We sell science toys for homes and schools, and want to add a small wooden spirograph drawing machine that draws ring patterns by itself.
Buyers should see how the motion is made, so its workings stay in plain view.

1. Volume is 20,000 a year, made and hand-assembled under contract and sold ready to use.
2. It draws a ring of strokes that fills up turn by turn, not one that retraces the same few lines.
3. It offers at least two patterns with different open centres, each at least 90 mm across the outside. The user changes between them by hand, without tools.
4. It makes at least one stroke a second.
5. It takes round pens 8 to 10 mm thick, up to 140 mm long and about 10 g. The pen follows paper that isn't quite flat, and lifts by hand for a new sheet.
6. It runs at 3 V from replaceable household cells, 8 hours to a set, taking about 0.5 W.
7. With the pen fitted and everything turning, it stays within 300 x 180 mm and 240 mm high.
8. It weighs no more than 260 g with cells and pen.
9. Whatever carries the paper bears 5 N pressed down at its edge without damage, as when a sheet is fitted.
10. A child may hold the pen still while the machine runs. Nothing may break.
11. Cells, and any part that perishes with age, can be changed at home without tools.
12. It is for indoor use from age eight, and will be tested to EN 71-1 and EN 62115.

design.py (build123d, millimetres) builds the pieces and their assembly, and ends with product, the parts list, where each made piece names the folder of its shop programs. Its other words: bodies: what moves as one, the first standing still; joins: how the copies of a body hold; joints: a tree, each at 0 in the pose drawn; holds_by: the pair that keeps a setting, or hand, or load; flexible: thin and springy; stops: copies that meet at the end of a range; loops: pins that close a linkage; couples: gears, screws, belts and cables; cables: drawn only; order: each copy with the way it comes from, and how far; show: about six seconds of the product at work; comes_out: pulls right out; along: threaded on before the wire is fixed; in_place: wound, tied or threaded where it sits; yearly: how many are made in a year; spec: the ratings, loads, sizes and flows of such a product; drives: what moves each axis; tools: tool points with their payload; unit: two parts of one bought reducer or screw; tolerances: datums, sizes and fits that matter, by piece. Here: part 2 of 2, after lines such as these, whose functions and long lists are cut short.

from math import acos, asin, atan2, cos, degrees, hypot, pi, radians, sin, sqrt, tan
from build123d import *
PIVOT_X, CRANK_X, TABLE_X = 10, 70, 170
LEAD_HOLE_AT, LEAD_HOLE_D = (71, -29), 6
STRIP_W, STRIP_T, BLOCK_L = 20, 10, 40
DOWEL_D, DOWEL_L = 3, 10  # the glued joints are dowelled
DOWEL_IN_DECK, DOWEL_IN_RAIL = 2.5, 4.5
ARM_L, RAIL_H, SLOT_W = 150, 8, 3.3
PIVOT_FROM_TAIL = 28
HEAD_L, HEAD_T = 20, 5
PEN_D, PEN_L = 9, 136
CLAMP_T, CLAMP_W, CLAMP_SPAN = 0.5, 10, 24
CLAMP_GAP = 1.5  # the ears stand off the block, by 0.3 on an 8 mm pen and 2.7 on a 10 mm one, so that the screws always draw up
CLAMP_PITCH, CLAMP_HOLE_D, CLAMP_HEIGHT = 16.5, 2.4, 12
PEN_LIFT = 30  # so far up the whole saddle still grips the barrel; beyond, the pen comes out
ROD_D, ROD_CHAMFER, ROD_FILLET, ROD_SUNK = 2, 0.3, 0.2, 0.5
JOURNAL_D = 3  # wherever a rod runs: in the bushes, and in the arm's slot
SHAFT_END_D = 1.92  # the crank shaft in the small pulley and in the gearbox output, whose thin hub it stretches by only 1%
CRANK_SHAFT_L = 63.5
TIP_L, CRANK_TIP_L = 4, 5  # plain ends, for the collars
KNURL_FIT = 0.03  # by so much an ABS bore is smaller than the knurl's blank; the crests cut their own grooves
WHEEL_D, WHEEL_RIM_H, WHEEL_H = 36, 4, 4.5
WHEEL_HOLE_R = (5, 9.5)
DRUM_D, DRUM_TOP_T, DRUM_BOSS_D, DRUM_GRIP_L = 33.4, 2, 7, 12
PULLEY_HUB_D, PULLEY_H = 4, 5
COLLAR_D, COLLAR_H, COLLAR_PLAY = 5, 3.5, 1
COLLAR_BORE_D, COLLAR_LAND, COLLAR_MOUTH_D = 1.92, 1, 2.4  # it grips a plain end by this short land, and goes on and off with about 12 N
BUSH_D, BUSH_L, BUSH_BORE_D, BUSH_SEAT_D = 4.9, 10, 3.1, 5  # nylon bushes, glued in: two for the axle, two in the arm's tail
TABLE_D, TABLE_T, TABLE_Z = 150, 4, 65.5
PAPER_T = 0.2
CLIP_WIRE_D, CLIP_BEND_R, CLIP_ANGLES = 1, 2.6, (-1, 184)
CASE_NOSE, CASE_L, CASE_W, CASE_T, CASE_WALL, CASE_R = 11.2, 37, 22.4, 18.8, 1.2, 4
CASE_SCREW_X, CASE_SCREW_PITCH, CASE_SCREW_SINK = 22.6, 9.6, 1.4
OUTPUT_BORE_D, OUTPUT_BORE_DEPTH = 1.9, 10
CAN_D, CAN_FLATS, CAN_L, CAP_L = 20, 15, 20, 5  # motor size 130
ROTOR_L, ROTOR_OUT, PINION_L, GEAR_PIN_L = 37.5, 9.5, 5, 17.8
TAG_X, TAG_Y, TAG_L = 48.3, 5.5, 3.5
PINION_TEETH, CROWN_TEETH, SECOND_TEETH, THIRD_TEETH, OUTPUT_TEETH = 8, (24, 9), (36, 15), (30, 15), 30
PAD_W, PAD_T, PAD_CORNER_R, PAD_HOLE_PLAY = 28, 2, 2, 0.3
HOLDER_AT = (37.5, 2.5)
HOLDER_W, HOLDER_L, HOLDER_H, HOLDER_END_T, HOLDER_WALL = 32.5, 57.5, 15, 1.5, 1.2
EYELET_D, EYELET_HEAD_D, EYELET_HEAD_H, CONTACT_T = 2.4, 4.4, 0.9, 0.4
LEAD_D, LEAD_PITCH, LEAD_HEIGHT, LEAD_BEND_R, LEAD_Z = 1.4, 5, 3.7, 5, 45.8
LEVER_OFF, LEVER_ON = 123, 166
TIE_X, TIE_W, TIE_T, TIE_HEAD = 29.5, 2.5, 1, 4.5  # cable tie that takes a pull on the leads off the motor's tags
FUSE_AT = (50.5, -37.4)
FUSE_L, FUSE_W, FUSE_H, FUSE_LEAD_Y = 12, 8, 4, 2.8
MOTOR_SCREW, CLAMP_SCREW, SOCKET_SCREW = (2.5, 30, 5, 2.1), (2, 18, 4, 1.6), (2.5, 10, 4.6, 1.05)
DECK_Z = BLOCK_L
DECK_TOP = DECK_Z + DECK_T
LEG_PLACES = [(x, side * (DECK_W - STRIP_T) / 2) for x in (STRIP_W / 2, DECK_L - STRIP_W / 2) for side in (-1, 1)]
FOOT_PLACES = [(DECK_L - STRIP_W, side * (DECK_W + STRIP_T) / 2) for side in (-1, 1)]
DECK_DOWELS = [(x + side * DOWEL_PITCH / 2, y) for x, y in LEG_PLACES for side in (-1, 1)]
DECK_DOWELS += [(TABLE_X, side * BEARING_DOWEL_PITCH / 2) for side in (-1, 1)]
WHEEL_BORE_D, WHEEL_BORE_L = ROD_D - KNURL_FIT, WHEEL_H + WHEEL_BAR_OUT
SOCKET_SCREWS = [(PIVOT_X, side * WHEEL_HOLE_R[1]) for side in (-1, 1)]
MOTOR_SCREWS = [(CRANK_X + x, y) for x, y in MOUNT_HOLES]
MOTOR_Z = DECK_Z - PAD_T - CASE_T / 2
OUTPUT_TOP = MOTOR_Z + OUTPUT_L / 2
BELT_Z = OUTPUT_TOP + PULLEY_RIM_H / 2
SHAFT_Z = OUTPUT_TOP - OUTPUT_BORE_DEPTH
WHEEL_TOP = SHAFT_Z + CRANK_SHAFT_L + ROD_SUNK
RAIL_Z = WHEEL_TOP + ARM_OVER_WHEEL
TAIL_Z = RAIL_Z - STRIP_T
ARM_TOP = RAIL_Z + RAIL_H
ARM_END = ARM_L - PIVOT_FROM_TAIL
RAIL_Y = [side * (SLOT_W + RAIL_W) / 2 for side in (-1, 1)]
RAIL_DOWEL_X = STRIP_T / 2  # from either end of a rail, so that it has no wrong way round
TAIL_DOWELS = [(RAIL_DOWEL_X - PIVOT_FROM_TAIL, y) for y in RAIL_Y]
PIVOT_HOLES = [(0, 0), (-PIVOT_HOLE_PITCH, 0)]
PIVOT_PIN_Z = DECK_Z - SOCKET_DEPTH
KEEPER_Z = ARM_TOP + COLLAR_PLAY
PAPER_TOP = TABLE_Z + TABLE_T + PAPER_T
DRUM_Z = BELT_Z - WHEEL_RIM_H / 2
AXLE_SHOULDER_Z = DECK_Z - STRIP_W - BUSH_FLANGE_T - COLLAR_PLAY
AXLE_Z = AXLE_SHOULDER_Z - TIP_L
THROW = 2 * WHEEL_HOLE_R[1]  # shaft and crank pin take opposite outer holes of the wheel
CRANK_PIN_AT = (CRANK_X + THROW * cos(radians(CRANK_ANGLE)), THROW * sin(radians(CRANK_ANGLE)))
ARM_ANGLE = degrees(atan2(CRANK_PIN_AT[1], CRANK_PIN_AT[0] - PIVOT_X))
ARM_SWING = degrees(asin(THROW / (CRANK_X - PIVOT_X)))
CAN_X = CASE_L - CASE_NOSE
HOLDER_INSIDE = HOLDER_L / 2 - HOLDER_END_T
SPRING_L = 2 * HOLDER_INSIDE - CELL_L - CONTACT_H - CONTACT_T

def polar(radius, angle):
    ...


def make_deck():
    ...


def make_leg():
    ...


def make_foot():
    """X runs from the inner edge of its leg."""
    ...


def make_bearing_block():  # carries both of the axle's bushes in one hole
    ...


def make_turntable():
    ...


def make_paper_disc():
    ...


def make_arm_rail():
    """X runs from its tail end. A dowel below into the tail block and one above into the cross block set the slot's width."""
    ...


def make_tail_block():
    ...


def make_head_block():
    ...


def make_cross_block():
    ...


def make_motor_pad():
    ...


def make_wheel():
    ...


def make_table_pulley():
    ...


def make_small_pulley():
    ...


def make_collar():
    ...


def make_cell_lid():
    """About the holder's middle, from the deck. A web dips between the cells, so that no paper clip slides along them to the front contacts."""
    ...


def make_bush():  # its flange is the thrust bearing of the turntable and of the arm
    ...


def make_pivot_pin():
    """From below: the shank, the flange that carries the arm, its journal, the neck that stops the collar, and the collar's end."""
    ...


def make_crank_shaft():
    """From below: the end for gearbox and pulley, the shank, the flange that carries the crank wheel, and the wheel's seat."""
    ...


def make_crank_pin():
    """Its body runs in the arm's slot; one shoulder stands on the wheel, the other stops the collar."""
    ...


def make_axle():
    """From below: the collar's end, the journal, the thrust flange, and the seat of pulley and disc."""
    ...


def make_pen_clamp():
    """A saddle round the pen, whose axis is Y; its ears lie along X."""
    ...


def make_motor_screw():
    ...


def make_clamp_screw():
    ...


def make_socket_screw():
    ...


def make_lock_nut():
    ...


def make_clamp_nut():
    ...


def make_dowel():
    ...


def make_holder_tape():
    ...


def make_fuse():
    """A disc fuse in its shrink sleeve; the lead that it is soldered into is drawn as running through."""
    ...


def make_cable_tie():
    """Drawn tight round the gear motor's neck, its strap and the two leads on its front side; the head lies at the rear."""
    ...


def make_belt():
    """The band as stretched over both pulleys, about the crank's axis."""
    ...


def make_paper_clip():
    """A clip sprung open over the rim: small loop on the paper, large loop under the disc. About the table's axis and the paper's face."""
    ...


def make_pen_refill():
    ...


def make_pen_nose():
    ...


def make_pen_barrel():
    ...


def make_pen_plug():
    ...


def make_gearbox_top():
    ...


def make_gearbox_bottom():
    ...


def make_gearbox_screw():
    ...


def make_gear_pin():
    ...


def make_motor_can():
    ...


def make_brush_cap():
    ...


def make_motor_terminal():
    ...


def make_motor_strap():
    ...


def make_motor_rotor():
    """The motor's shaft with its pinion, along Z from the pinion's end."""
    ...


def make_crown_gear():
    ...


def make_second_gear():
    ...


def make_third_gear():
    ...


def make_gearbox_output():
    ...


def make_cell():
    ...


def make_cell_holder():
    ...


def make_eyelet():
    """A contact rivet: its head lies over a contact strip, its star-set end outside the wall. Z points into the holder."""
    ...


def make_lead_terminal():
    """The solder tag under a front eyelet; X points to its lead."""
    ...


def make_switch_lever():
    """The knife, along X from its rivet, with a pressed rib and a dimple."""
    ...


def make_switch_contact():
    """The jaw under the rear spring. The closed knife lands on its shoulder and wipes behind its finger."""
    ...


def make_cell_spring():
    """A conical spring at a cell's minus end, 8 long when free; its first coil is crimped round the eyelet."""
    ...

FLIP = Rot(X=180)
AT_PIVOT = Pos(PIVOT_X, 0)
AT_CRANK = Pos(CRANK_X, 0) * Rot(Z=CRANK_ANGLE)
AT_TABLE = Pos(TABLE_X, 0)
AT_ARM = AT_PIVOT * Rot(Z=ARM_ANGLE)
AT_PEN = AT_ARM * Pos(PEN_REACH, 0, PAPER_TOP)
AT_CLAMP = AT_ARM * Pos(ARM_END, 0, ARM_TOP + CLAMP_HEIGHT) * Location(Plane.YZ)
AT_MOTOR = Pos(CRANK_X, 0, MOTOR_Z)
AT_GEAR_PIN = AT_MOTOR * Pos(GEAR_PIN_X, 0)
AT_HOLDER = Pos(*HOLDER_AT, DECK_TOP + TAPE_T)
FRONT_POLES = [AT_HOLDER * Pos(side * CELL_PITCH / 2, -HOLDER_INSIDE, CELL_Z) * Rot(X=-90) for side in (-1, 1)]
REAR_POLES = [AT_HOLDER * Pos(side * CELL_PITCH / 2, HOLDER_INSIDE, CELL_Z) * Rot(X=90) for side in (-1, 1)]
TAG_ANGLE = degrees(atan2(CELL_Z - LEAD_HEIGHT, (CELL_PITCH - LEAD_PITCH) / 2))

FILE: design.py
if __name__ == "__main__":
    wheel, collar, bush, dowel = make_wheel(), make_collar(), make_bush(), make_dowel()
    leg, eyelet, cell, spring, clip = make_leg(), make_eyelet(), make_cell(), make_cell_spring(), make_paper_clip()
    assembly = Compound(children=[
        Pos(0, 0, DECK_Z) * make_deck(),  # Deck-1
        *[Pos(x, y) * leg for x, y in LEG_PLACES],  # Leg
        *[Pos(x, y) * make_foot() for x, y in FOOT_PLACES],  # Foot
        *[Pos(x, y, DECK_Z + DOWEL_IN_DECK - DOWEL_L) * dowel for x, y in DECK_DOWELS],  # Dowel
        AT_TABLE * Pos(0, 0, DECK_Z - STRIP_W) * make_bearing_block(),  # Bearing block-1
        AT_TABLE * Pos(0, 0, DECK_TOP) * bush,  # Bush-1
        AT_TABLE * Pos(0, 0, DECK_Z - STRIP_W) * FLIP * bush,  # Bush-2
        AT_PIVOT * Pos(0, 0, DECK_Z - WHEEL_H) * Rot(Z=90) * wheel,  # Wheel-1
        *[Pos(x, y, DECK_TOP) * make_socket_screw() for x, y in SOCKET_SCREWS],  # Socket screw
        AT_PIVOT * Pos(0, 0, PIVOT_PIN_Z) * make_pivot_pin(),  # Pivot pin-1
        AT_TABLE * Pos(0, 0, AXLE_SHOULDER_Z - COLLAR_H) * collar,  # Collar-1
        AT_PIVOT * Pos(0, 0, KEEPER_Z) * collar,  # Collar-2
        *[Pos(x, y, DECK_TOP) * make_motor_screw() for x, y in MOTOR_SCREWS],  # Motor screw
        Pos(CRANK_X, 0, DECK_Z - PAD_T) * make_motor_pad(),  # Motor pad-1
        *[Pos(x, y, MOTOR_Z - CASE_T / 2) * FLIP * make_lock_nut() for x, y in MOTOR_SCREWS],  # Lock nut
        AT_MOTOR * make_gearbox_top(),  # Gearbox top-1
        AT_MOTOR * make_gearbox_bottom(),  # Gearbox bottom-1
        *[AT_MOTOR * Pos(CASE_SCREW_X, side * CASE_SCREW_PITCH / 2, CASE_SCREW_SINK - CASE_T / 2) * FLIP * make_gearbox_screw() for side in (-1, 1)],  # Gearbox screw
        AT_GEAR_PIN * Pos(0, 0, -GEAR_PIN_L / 2) * make_gear_pin(),  # Gear pin-1
        AT_MOTOR * make_motor_can(),  # Motor can-1
        AT_MOTOR * make_brush_cap(),  # Brush cap-1
        *[AT_MOTOR * Pos(TAG_X, side * TAG_Y, -CAN_FLATS / 2) * make_motor_terminal() for side in (-1, 1)],  # Motor terminal
        AT_MOTOR * make_motor_strap(),  # Motor strap-1
        AT_MOTOR * Pos(TIE_X, 0) * make_cable_tie(),  # Cable tie-1
        AT_MOTOR * Pos(CAN_X - ROTOR_OUT, 0) * Rot(Y=90) * make_motor_rotor(),  # Motor rotor-1
        AT_GEAR_PIN * make_crown_gear(),  # Crown gear-1
        AT_MOTOR * make_second_gear(),  # Second gear-1
        AT_GEAR_PIN * make_third_gear(),  # Third gear-1
        AT_MOTOR * make_gearbox_output(),  # Gearbox output-1
        AT_CRANK * Pos(0, 0, SHAFT_Z) * make_crank_shaft(),  # Crank shaft-1
        AT_CRANK * Pos(0, 0, OUTPUT_TOP) * make_small_pulley(),  # Small pulley-1
        AT_CRANK * Pos(THROW / 2, 0, WHEEL_TOP - WHEEL_H) * wheel,  # Wheel-2
        AT_CRANK * Pos(THROW, 0, WHEEL_TOP - WHEEL_BORE_L) * make_crank_pin(),  # Crank pin-1
        AT_CRANK * Pos(THROW, 0, KEEPER_Z) * collar,  # Collar-3
        Pos(CRANK_X, 0, BELT_Z) * make_belt(),  # Belt-1
        AT_TABLE * Pos(0, 0, AXLE_Z) * make_axle(),  # Axle-1
        AT_TABLE * Pos(0, 0, DRUM_Z) * make_table_pulley(),  # Table pulley-1
        AT_TABLE * Pos(0, 0, TABLE_Z) * make_turntable(),  # Turntable-1
        AT_TABLE * Pos(0, 0, PAPER_TOP - PAPER_T) * make_paper_disc(),  # Paper disc-1
        *[AT_TABLE * Pos(0, 0, PAPER_TOP) * Rot(Z=angle) * clip for angle in CLIP_ANGLES],  # Paper clip
        *[AT_ARM * Pos(-PIVOT_FROM_TAIL, y, RAIL_Z) * make_arm_rail() for y in RAIL_Y],  # Arm rail
        AT_ARM * Pos(0, 0, TAIL_Z) * make_tail_block(),  # Tail block-1
        *[AT_ARM * Pos(x, y, TAIL_Z) * FLIP * bush for x, y in PIVOT_HOLES],  # Bush
        *[AT_ARM * Pos(x, y, RAIL_Z + DOWEL_IN_RAIL - DOWEL_L) * dowel for x, y in TAIL_DOWELS],  # Dowel
        *[AT_ARM * Pos(ARM_END - RAIL_DOWEL_X, y, ARM_TOP - DOWEL_IN_RAIL) * dowel for y in RAIL_Y],  # Dowel
        AT_ARM * Pos(ARM_END - STRIP_T - HEAD_L, 0, ARM_TOP) * make_head_block(),  # Head block-1
        AT_ARM * Pos(ARM_END - STRIP_T / 2, 0, ARM_TOP) * make_cross_block(),  # Cross block-1
        AT_CLAMP * Pos(0, 0, PEN_D / 2) * make_pen_clamp(),  # Pen clamp-1
        *[AT_CLAMP * Pos(side * CLAMP_PITCH / 2, 0, CLAMP_GAP + CLAMP_T) * make_clamp_screw() for side in (-1, 1)],  # Clamp screw
        *[AT_CLAMP * Pos(side * CLAMP_PITCH / 2, 0, -STRIP_T) * FLIP * make_clamp_nut() for side in (-1, 1)],  # Clamp nut
        AT_PEN * make_pen_barrel(),  # Pen barrel-1
        AT_PEN * make_pen_nose(),  # Pen nose-1
        AT_PEN * make_pen_refill(),  # Pen refill-1
        AT_PEN * make_pen_plug(),  # Pen plug-1
        Pos(*HOLDER_AT, DECK_TOP) * make_holder_tape(),  # Holder tape-1
        AT_HOLDER * make_cell_holder(),  # Cell holder-1
        *[pole * eyelet for pole in FRONT_POLES + REAR_POLES],  # Contact eyelet
        *[pole * Rot(Z=angle) * make_lead_terminal() for pole, angle in zip(FRONT_POLES, (TAG_ANGLE, 180 - TAG_ANGLE))],  # Lead terminal
        REAR_POLES[0] * Rot(Z=LEVER_ON - 180) * make_switch_contact(),  # Switch contact-1
        REAR_POLES[1] * Rot(Z=LEVER_OFF) * make_switch_lever(),  # Switch lever-1
        FRONT_POLES[1] * Pos(0, 0, CONTACT_T) * Rot(Z=270 - TAG_ANGLE) * spring,  # Cell spring-1
        REAR_POLES[0] * Pos(0, 0, CONTACT_T) * Rot(Z=LEVER_ON - 135) * spring,  # Cell spring-2
        REAR_POLES[0] * Pos(0, 0, CONTACT_T + SPRING_L) * cell,  # Cell-1
        FRONT_POLES[1] * Pos(0, 0, CONTACT_T + SPRING_L) * cell,  # Cell-2
        Pos(*HOLDER_AT, DECK_TOP) * make_cell_lid(),  # Cell lid-1
        Pos(*FUSE_AT, DECK_TOP) * make_fuse(),  # Fuse-1
    ])


# ---------------------------------------------------------------- product


def point(place, *local):
    return list((place * Pos(*local)).position) if local else list(place.position)


def copies(name, first, last):
    return [f"{name}-{k}" for k in range(first, last + 1)]


def lead(side, colour, over_deck, under_deck, round_motor):
    """A lead from its tag in the holder, over the deck, down the lead hole, under the cable tie and round the motor to its terminal."""
    x, y = LEAD_HOLE_AT[0] + LEAD_D - LEAD_BEND_R, LEAD_HOLE_AT[1] + side * 0.6 * LEAD_D
    tag = point(AT_HOLDER, side * LEAD_PITCH / 2, CONTACT_T - HOLDER_INSIDE, LEAD_HEIGHT)
    wall = point(AT_HOLDER, side * LEAD_PITCH / 2, -HOLDER_L / 2, LEAD_HEIGHT)
    bend = [([x + across, y, LEAD_Z - LEAD_BEND_R + up], [up, 0, -across]) for across, up in (polar(LEAD_BEND_R, angle) for angle in (90, 45, 0))]
    terminal = point(AT_MOTOR, TAG_X, side * TAG_Y, 1 - TAG_L - CAN_FLATS / 2)
    tied = [(point(AT_MOTOR, TIE_X + along, -(CASE_W + LEAD_D) / 2, -side * LEAD_D / 2), [1, 0, 0]) for along in (-TIE_W / 2, TIE_W / 2)]
    way = [(tag, [0, -1, 0]), (wall, [0, -1, 0]), *over_deck, *bend, *under_deck, *tied, *round_motor, (terminal, [1, 1, 0])]
    return {"d": LEAD_D, "finish": colour, "through": [["frame", at, toward] for at, toward in way]}


UP, DOWN = [0, 0, 1], [0, 0, -1]
ALONG_ARM = [*polar(1, ARM_ANGLE), 0]
BACK_ALONG_ARM = [*polar(-1, ARM_ANGLE), 0]
GEAR_MOTOR = f"TT gear motor 3-6 V DC 0.7 A, size 130 motor with 48:1 gearbox, output bored {OUTPUT_BORE_D} x {OUTPUT_BORE_DEPTH}"
RUNNING_TORQUE, STALL_TORQUE = 0.02, 0.05  # N m at the gear motor's output on 3 V; the pen and the table ask 0.007
PROOF_TORQUE = 0.078  # the most that the gear motor is sold for, which the crank must bear
MOULDED_BAND, HEADED_BAND = [-0.035, 0.035], [-0.03, 0.025]
HOLDER = "2 x AA battery holder with knife switch and leads, 3 V 1 A"
PEN = "gel pen 0.5, 9 x 136"
GEAR_MOTOR_PARTS = ["Gearbox top-1", "Gearbox bottom-1", *copies("Gearbox screw", 1, 2), "Gear pin-1", "Motor can-1", "Brush cap-1", *copies("Motor terminal", 1, 2),
                    "Motor strap-1", "Motor rotor-1", "Crown gear-1", "Second gear-1", "Third gear-1", "Gearbox output-1"]
HOLDER_PARTS = ["Cell holder-1", *copies("Contact eyelet", 1, 4), *copies("Lead terminal", 1, 2), "Switch contact-1", "Switch lever-1", *copies("Cell spring", 1, 2)]
PEN_PARTS = ["Pen barrel-1", "Pen nose-1", "Pen refill-1", "Pen plug-1"]
PINE, PLY, ORANGE, WHITE, YELLOW = "pine", "plywood", "#ff5a14 plastic", "white plastic", "#f5c211 plastic"

product = {
    "name": "Wooden spirograph drawing machine",
    "yearly": 20000,
    "pieces": {
        "Deck": {"folder": "deck", "material": "plywood", "finish": PLY},
        "Leg": {"folder": "leg", "material": "pine", "finish": PINE},
        "Foot": {"folder": "foot", "material": "pine", "finish": PINE},
        "Bearing block": {"folder": "bearing_block", "material": "pine", "finish": PINE},
        "Turntable": {"folder": "turntable", "material": "plywood", "finish": PLY},
        "Arm rail": {"folder": "arm_rail", "material": "pine", "finish": PINE},
        "Tail block": {"folder": "tail_block", "material": "pine", "finish": PINE},
        "Head block": {"folder": "head_block", "material": "pine", "finish": PINE},
        "Cross block": {"folder": "cross_block", "material": "pine", "finish": PINE},
        "Paper disc": {"folder": "paper_disc", "material": "card", "finish": "white card"},  # heavy drawing paper
        "Wheel": {"folder": "wheel", "material": "ABS", "finish": "black plastic"},
        "Table pulley": {"folder": "table_pulley", "material": "ABS", "finish": "black plastic"},
        "Motor pad": {"folder": "motor_pad", "material": "ABS", "finish": "black plastic"},
        "Small pulley": {"folder": "small_pulley", "material": "PP", "finish": ORANGE},
        "Collar": {"folder": "collar", "material": "LDPE", "finish": ORANGE},
        "Bush": {"folder": "bush", "material": "PA6", "finish": WHITE},
        "Cell lid": {"folder": "cell_lid", "material": "ABS", "finish": "black plastic"},
        "Pivot pin": {"folder": "pivot_pin", "material": "bolt steel 23MnB4", "finish": "nickel"},
        "Crank shaft": {"folder": "crank_shaft", "material": "bolt steel 23MnB4", "finish": "nickel"},
        "Crank pin": {"folder": "crank_pin", "material": "bolt steel 23MnB4", "finish": "nickel"},
        "Axle": {"folder": "axle", "material": "bolt steel 23MnB4", "finish": "nickel"},
        "Pen clamp": {"folder": "pen_clamp", "material": "steel C45", "finish": "nickel", "flexible": True},
        "Dowel": {"bought": "beech dowel 3 x 10", "material": "beech", "finish": "beech"},
        "Socket screw": {"bought": "countersunk self-tapping screw 2.5 x 10, cross recess", "material": "steel", "finish": "nickel",
                         "threads": [{"male": True, "d": SOCKET_SCREW[0], "pitch": -0.8, "from": [0, 0, -SOCKET_SCREW[3]], "to": [0, 0, -SOCKET_SCREW[1]]}]},
        "Motor screw": {"bought": "ISO7045 M2.5x30", "finish": "nickel"},
        "Lock nut": {"bought": "ISO10511 M2.5", "finish": "nickel"},
        "Clamp screw": {"bought": "ISO7045 M2x18", "finish": "nickel"},
        "Clamp nut": {"bought": "ISO4032 M2", "finish": "nickel"},
        "Belt": {"bought": "round rubber drive belt 1.5 x 235", "material": "rubber", "finish": "black rubber"},
        "Paper clip": {"bought": "paper clip 50 mm", "material": "steel", "finish": "nickel", "flexible": True},
        "Holder tape": {"bought": "double-sided foam tape 24 x 40 x 0.5", "material": "foam", "finish": "white foam"},
        "Cable tie": {"bought": "cable tie 2.5 x 100", "material": "PA6", "finish": "black plastic", "flexible": True},
        "Fuse": {"bought": "resettable fuse 0.9 A, trips at 1.8 A, in shrink sleeve", "material": "PVC", "finish": "black plastic", "grams": 0.5},
        "Cell": {"bought": "CELL AA", "finish": "#e8380d paint"},
        "Cell holder": {"bought": HOLDER, "material": "ABS", "finish": "black plastic", "grams": 7},
        "Contact eyelet": {"bought": HOLDER, "material": "brass C260", "finish": "brass", "grams": 0.15},
        "Lead terminal": {"bought": HOLDER, "material": "brass C260", "finish": "brass", "grams": 0.1},
        "Switch contact": {"bought": HOLDER, "material": "phosphor bronze", "finish": "copper", "grams": 0.1},
        "Switch lever": {"bought": HOLDER, "material": "phosphor bronze", "finish": "copper", "grams": 0.8},
        "Cell spring": {"bought": HOLDER, "material": "spring steel", "finish": "nickel", "grams": 0.1, "flexible": True},
        "Gearbox top": {"bought": GEAR_MOTOR, "material": "ABS", "finish": YELLOW, "grams": 3.8},
        "Gearbox bottom": {"bought": GEAR_MOTOR, "material": "ABS", "finish": YELLOW, "grams": 3.8},
        "Gearbox screw": {"bought": GEAR_MOTOR, "material": "steel", "finish": "zinc steel", "grams": 0.35},
        "Gear pin": {"bought": GEAR_MOTOR, "material": "steel", "finish": "steel", "grams": 0.4},
        "Motor can": {"bought": GEAR_MOTOR, "material": "steel", "finish": "zinc steel", "grams": 15},
        "Brush cap": {"bought": GEAR_MOTOR, "material": "PA6", "finish": WHITE, "grams": 1.2},
        "Motor terminal": {"bought": GEAR_MOTOR, "material": "brass C260", "finish": "brass", "grams": 0.02},
        "Motor strap": {"bought": GEAR_MOTOR, "material": "PVC", "finish": "clear", "grams": 0.5},
        "Motor rotor": {"bought": GEAR_MOTOR, "material": "steel", "finish": "steel", "grams": 1.2},  # its pinion is acetal
        "Crown gear": {"bought": GEAR_MOTOR, "material": "acetal (POM)", "finish": WHITE, "grams": 0.5},
        "Second gear": {"bought": GEAR_MOTOR, "material": "acetal (POM)", "finish": WHITE, "grams": 0.9},
        "Third gear": {"bought": GEAR_MOTOR, "material": "acetal (POM)", "finish": WHITE, "grams": 0.6},
        "Gearbox output": {"bought": GEAR_MOTOR, "material": "acetal (POM)", "finish": WHITE, "grams": 1.8},
        "Pen barrel": {"bought": PEN, "material": "PP", "finish": "black plastic", "grams": 4},
        "Pen nose": {"bought": PEN, "material": "PS", "finish": "#55524a plastic", "grams": 0.6},  # smoky clear, as is the plug
        "Pen refill": {"bought": PEN, "material": "PP", "finish": "steel", "grams": 2},  # a PP tube with a steel point
        "Pen plug": {"bought": PEN, "material": "PS", "finish": "#3a3a36 plastic", "grams": 0.4},
    },
    "bodies": {
        "frame": ["Deck-1"],
        "crank": ["Gearbox output-1", "Crank shaft-1", "Small pulley-1", "Wheel-2", "Crank pin-1"],
        "arm": ["Tail block-1", *copies("Arm rail", 1, 2), *copies("Bush", 3, 4), *copies("Dowel", 11, 14), "Head block-1", "Cross block-1", "Pen clamp-1",
                *copies("Clamp screw", 1, 2), *copies("Clamp nut", 1, 2)],
        "pen": PEN_PARTS,
        "pivot collar": ["Collar-2"],
        "crank collar": ["Collar-3"],
        "turntable": ["Axle-1", "Table pulley-1", "Collar-1", "Turntable-1", "Paper disc-1", *copies("Paper clip", 1, 2)],
        "switch": ["Switch lever-1"],
        "third gear": ["Third gear-1"],
        "second gear": ["Second gear-1"],
        "crown gear": ["Crown gear-1"],
        "rotor": ["Motor rotor-1"],
    },
    "joins": [
        *[[name, "Deck-1", "glue"] for name in [*copies("Leg", 1, 4), "Bearing block-1", *copies("Dowel", 1, 10)]],
        *[[f"Dowel-{k}", f"Leg-{(k + 1) // 2}", "glue"] for k in range(1, 9)],
        *[[f"Foot-{k}", f"Leg-{k + 2}", "glue"] for k in (1, 2)],
        *[[name, "Bearing block-1", "glue"] for name in copies("Dowel", 9, 10)],
        *[[name, "Tail block-1", "glue"] for name in [*copies("Dowel", 11, 12), *copies("Bush", 3, 4)]],
        *[[name, "Cross block-1", "glue"] for name in copies("Dowel", 13, 14)],
        *[[name, f"Arm rail-{k}", "glue"] for k in (1, 2) for name in (f"Dowel-{10 + k}", f"Dowel-{12 + k}", "Tail block-1", "Cross block-1", "Head block-1")],
        ["Holder tape-1", "Deck-1", "glue"], ["Cell holder-1", "Holder tape-1", "glue"],  # the tape's own adhesive
        ["Cell-1", "Cell holder-1", "snap"], ["Cell-2", "Cell holder-1", "snap"],
        ["Cell lid-1", "Cell holder-1", "snap"], ["Fuse-1", "Deck-1", "glue"],
        # The holder is sold with its tags, springs and jaw riveted under the eyelets
        *[[name, f"Contact eyelet-{k}", "crimp"] for name, k in (("Lead terminal-1", 1), ("Lead terminal-2", 2), ("Cell spring-1", 2), ("Cell spring-2", 3), ("Switch contact-1", 3))],
        *[[name, "Bearing block-1", "glue"] for name in copies("Bush", 1, 2)],
        ["Wheel-1", "Pivot pin-1", "press"], ["Wheel-2", "Crank pin-1", "press"],
        *[[name, "Crank shaft-1", "press"] for name in ("Gearbox output-1", "Small pulley-1", "Wheel-2")],
        *[[name, "Axle-1", "press"] for name in ("Table pulley-1", "Turntable-1", "Collar-1")],
        ["Turntable-1", "Table pulley-1", "glue"],
        *[[name, "Turntable-1", "clamp"] for name in copies("Paper clip", 1, 2)],
        ["Paper disc-1", "Turntable-1", "rests"],  # the two clips pinch it to the disc, so that it turns with it
        ["Cable tie-1", "Gearbox bottom-1", "tie"],  # round both halves of the case and the leads
    ],
    "joints": [
        {"name": "crank", "type": "hinge", "on": "frame", "moves": "crank", "at": [CRANK_X, 0, MOTOR_Z], "axis": UP},
        # The arm also nods half a degree each way in its bush, so that the pen follows the paper
        {"name": "arm", "type": "hinge", "on": "frame", "moves": "arm", "at": [PIVOT_X, 0, TAIL_Z + STRIP_T / 2], "axis": UP, "range": [-ARM_SWING - ARM_ANGLE, ARM_SWING - ARM_ANGLE]},
        # Both collars pull off by hand. The arm then lifts off its pins, to go on to its second hole or to let a new belt by.
        {"name": "pivot collar", "type": "slide", "on": "frame", "moves": "pivot collar", "at": [PIVOT_X, 0, KEEPER_Z], "axis": UP, "range": [0, TIP_L],
         "holds_by": ["Collar-2", "Pivot pin-1"], "comes_out": True},
        {"name": "crank collar", "type": "slide", "on": "crank", "moves": "crank collar", "at": [*CRANK_PIN_AT, KEEPER_Z], "axis": UP, "range": [0, CRANK_TIP_L],
         "holds_by": ["Collar-3", "Crank pin-1"], "comes_out": True},
        # The collars are the pen's height gauge: it is clamped on the paper with the arm lifted level against them, and then carries the arm's head.
        {"name": "pen", "type": "slide", "on": "arm", "moves": "pen", "at": point(AT_CLAMP, 0, 0, PEN_D / 2), "axis": UP, "range": [0, PEN_LIFT],
         "holds_by": ["Pen clamp-1", "Pen barrel-1"], "comes_out": True},
        {"name": "turntable", "type": "hinge", "on": "frame", "moves": "turntable", "at": [TABLE_X, 0, DECK_TOP], "axis": UP},
        {"name": "switch", "type": "hinge", "on": "frame", "moves": "switch", "at": point(REAR_POLES[1]), "axis": [0, -1, 0], "range": [0, LEVER_ON - LEVER_OFF],
         "holds_by": ["Switch lever-1", "Contact eyelet-4"]},
        {"name": "third gear", "type": "hinge", "on": "frame", "moves": "third gear", "at": point(AT_GEAR_PIN), "axis": UP},
        {"name": "second gear", "type": "hinge", "on": "frame", "moves": "second gear", "at": point(AT_MOTOR), "axis": UP},
        {"name": "crown gear", "type": "hinge", "on": "frame", "moves": "crown gear", "at": point(AT_GEAR_PIN), "axis": UP},
        {"name": "rotor", "type": "hinge", "on": "frame", "moves": "rotor", "at": point(AT_MOTOR, CAN_X, 0, 0), "axis": [1, 0, 0]},
    ],
    "stops": [
        {"joint": "pen", "at": 0, "between": ["Pen refill-1", "Paper disc-1"]},
        {"joint": "pivot collar", "at": 0, "between": ["Collar-2", "Pivot pin-1"]},
        {"joint": "crank collar", "at": 0, "between": ["Collar-3", "Crank pin-1"]},
        {"joint": "switch", "at": 0, "between": ["Switch lever-1", "Cell holder-1"]},
        {"joint": "switch", "at": LEVER_ON - LEVER_OFF, "between": ["Switch lever-1", "Switch contact-1"]},
    ],
    "loops": [{"type": "slot", "between": ["arm", "crank"], "at": [*CRANK_PIN_AT, ARM_TOP - RAIL_H / 2], "axis": UP, "along": ALONG_ARM}],
    "couples": [
        {"follows": "turntable", "drive": "crank", "between": ["Table pulley-1", "Small pulley-1"], "belt": "Belt-1"},
        {"follows": "third gear", "drive": "crank", "ratio": -OUTPUT_TEETH / THIRD_TEETH[1], "between": ["Third gear-1", "Gearbox output-1"], "unit": True},
        {"follows": "second gear", "drive": "third gear", "ratio": -THIRD_TEETH[0] / SECOND_TEETH[1], "between": ["Second gear-1", "Third gear-1"], "unit": True},
        {"follows": "crown gear", "drive": "second gear", "ratio": -SECOND_TEETH[0] / CROWN_TEETH[1], "between": ["Crown gear-1", "Second gear-1"], "unit": True},
        {"follows": "rotor", "drive": "crown gear", "ratio": -CROWN_TEETH[0] / PINION_TEETH, "between": ["Motor rotor-1", "Crown gear-1"], "unit": True},
    ],
    "drives": [{"joint": "crank", "by": ["Motor can-1", "Motor rotor-1"], "rated": RUNNING_TORQUE, "peak": STALL_TORQUE, "speed": 540, "brake": False}],
    "tools": [{"on": "Pen refill-1", "at": point(AT_PEN), "payload_kg": 0.01}],  # it carries nothing but a pen; this allows for a heavier one
    # One rail: two AA cells in series give 3 V, 0.15 A running light, about 0.23 A with pen and table, and 0.7 A stalled. Cell-1 plus, red lead (26 AWG) with the fuse, motor, black lead,
    # Cell-2 minus; the knife switch closes the loop from Cell-2 plus to Cell-1 minus, and opening it stops the machine.
    "cables": [
        lead(-1, "red plastic", [([37.5, -31, 47], [1, -0.7, -0.5]),
                                 *[([FUSE_AT[0] + end * FUSE_L / 2, FUSE_AT[1] + FUSE_LEAD_Y, LEAD_Z], [1, 0, 0]) for end in (-1, 1)]],
             [([83, -23.5, 30.5], [1, 1, -0.2])], [([111, -11.5, 23.5], [1, 0.25, -1])]),
        lead(1, "black plastic", [([41.7, -30.2, 47.4], [1, -0.9, -0.45]), ([47, -32, LEAD_Z], [1, -0.05, -0.2]), ([56, -31.8, 45], [1, 0.15, 0])],
             [([82, -21, 29], [1, 0.9, -0.3])], [([108, -11, 23], [0.7, 0.4, -1]), ([112.5, -2.5, 17.8], [0.6, 1, 0])]),
    ],
    "order": [
        {"put": ["Deck-1"]},
        {"put": copies("Dowel", 1, 10), "from": DOWN, "travel": 10},
        {"put": [*copies("Leg", 1, 4), "Bearing block-1"], "from": DOWN, "travel": 15},
        {"put": ["Foot-1"], "from": [0, -1, 0], "travel": 15},
        {"put": ["Foot-2"], "from": [0, 1, 0], "travel": 15},
        {"put": ["Bush-1"], "from": UP, "travel": 15},
        {"put": ["Bush-2"], "from": DOWN, "travel": 15},
        {"put": ["Wheel-1"], "from": DOWN, "travel": 10},
        {"put": copies("Socket screw", 1, 2), "from": UP, "travel": 12},
        {"put": ["Pivot pin-1"], "from": UP, "travel": 15},
        {"put": copies("Motor screw", 1, 2), "from": UP, "travel": 35},
        {"put": ["Motor pad-1"], "from": DOWN, "travel": 30},
        {"put": GEAR_MOTOR_PARTS, "from": DOWN, "travel": 40},
        {"put": copies("Lock nut", 1, 2), "from": DOWN, "travel": 10},
        {"group": "crank shaft", "steps": [{"put": ["Crank shaft-1"]}, {"put": ["Small pulley-1"], "from": DOWN, "travel": 20}]},
        {"put": ["@crank shaft"], "from": UP, "travel": 15},
        {"put": ["Holder tape-1"], "from": UP, "travel": 10},
        {"put": HOLDER_PARTS, "from": UP, "travel": 20},
        {"put": ["Fuse-1"], "from": UP, "travel": 10},
        {"put": ["Cable tie-1"], "in_place": "tied"},
        {"group": "turntable", "steps": [
            {"put": ["Axle-1"]},
            {"put": ["Table pulley-1"], "from": UP, "travel": 30},
            {"put": ["Turntable-1"], "from": UP, "travel": 10}]},
        {"put": ["@turntable"], "from": UP, "travel": 40},
        {"put": ["Collar-1"], "from": DOWN, "travel": 8},
        {"put": ["Belt-1"], "in_place": "wound"},  # a closed band: laid round the bush before the table goes in, then stretched on to both pulleys
        {"group": "crank wheel", "steps": [{"put": ["Wheel-2"]}, {"put": ["Crank pin-1"], "from": UP, "travel": 10}]},
        {"put": ["@crank wheel"], "from": UP, "travel": 10},
        {"put": ["Cell-1"], "from": UP, "travel": 20},
        {"put": ["Cell-2"], "from": UP, "travel": 20},
        {"put": ["Cell lid-1"], "from": UP, "travel": 20},
        {"put": ["Paper disc-1"], "from": UP, "travel": 10},
        {"put": ["Paper clip-1"], "from": [0, -1, 0], "travel": 15},
        {"put": ["Paper clip-2"], "from": [0, 1, 0], "travel": 15},
        {"group": "arm", "steps": [
            {"put": ["Tail block-1"]},
            {"put": copies("Bush", 3, 4), "from": DOWN, "travel": 15},
            {"put": copies("Dowel", 11, 12), "from": UP, "travel": 10},
            {"put": copies("Arm rail", 1, 2), "from": UP, "travel": 10},
            {"put": copies("Dowel", 13, 14), "from": UP, "travel": 10},
            {"put": ["Cross block-1"], "from": UP, "travel": 10},
            {"put": ["Head block-1"], "from": UP, "travel": 25}]},
        {"put": ["@arm"], "from": UP, "travel": 30},
        {"put": ["Collar-2", "Collar-3"], "from": UP, "travel": 10},
        {"put": PEN_PARTS, "from": UP, "travel": 65},
        {"put": ["Pen clamp-1"], "from": ALONG_ARM, "travel": 15},
        {"put": copies("Clamp screw", 1, 2), "from": ALONG_ARM, "travel": 25},
        {"put": copies("Clamp nut", 1, 2), "from": BACK_ALONG_ARM, "travel": 10},
    ],
    "show": [
        {"move": {"switch": LEVER_ON - LEVER_OFF}, "seconds": 0.6},
        {"move": {"crank": 7 * 360}, "seconds": 4.7, "steady": True},
        {"move": {"switch": 0}, "seconds": 0.6},
    ],
    # The small bores are held about their size by fitting the core pins: the bush must guide the arm, and the collars must grip and still come off.
    "tolerances": {
        "Bush": {"features": [{"at": [0, 0, -BUSH_L / 2], "d": BUSH_BORE_D, "size": [-0.02, 0.05]}]},
        "Collar": {"features": [{"at": [0, 0, COLLAR_H / 2], "d": COLLAR_BORE_D, "size": MOULDED_BAND}]},
        "Wheel": {"features": [{"at": [x, 0, WHEEL_H / 2], "d": WHEEL_BORE_D, "size": MOULDED_BAND} for x in (-WHEEL_HOLE_R[1], 0, WHEEL_HOLE_R[1])]},
        "Small pulley": {"features": [{"at": [0, 0, PULLEY_H / 2], "d": OUTPUT_BORE_D, "size": MOULDED_BAND}]},
        "Table pulley": {"features": [{"at": [0, 0, DRUM_GRIP_L / 2], "d": JOURNAL_D - KNURL_FIT, "size": MOULDED_BAND}]},
        "Pivot pin": {"features": [{"at": [0, 0, z - PIVOT_PIN_Z], "d": d, "size": HEADED_BAND} for z, d in ((TAIL_Z + BUSH_L / 2, JOURNAL_D), (KEEPER_Z + TIP_L / 2, ROD_D))]},
        "Crank shaft": {"features": [{"at": [0, 0, z], "d": d, "size": HEADED_BAND} for z, d in ((OUTPUT_BORE_DEPTH / 2, SHAFT_END_D), (CRANK_SHAFT_L - WHEEL_BORE_L / 2, ROD_D))]},
        "Axle": {"features": [{"at": [0, 0, z - AXLE_Z], "d": d, "size": HEADED_BAND} for z, d in ((AXLE_Z + TIP_L / 2, ROD_D), (DECK_Z, JOURNAL_D))]},
    },
    "spec": {"grams": 235, "size": [260, 150, None], "volts": 3, "watts": 0.5, "run_hours": 8,
             "loads": [{"joint": "crank", "newton_metres": PROOF_TORQUE},
                       {"on": "Turntable-1", "newtons": 5, "way": DOWN, "at": [TABLE_X + TABLE_D / 2 - 1, 0, TABLE_Z + TABLE_T]}]},
}
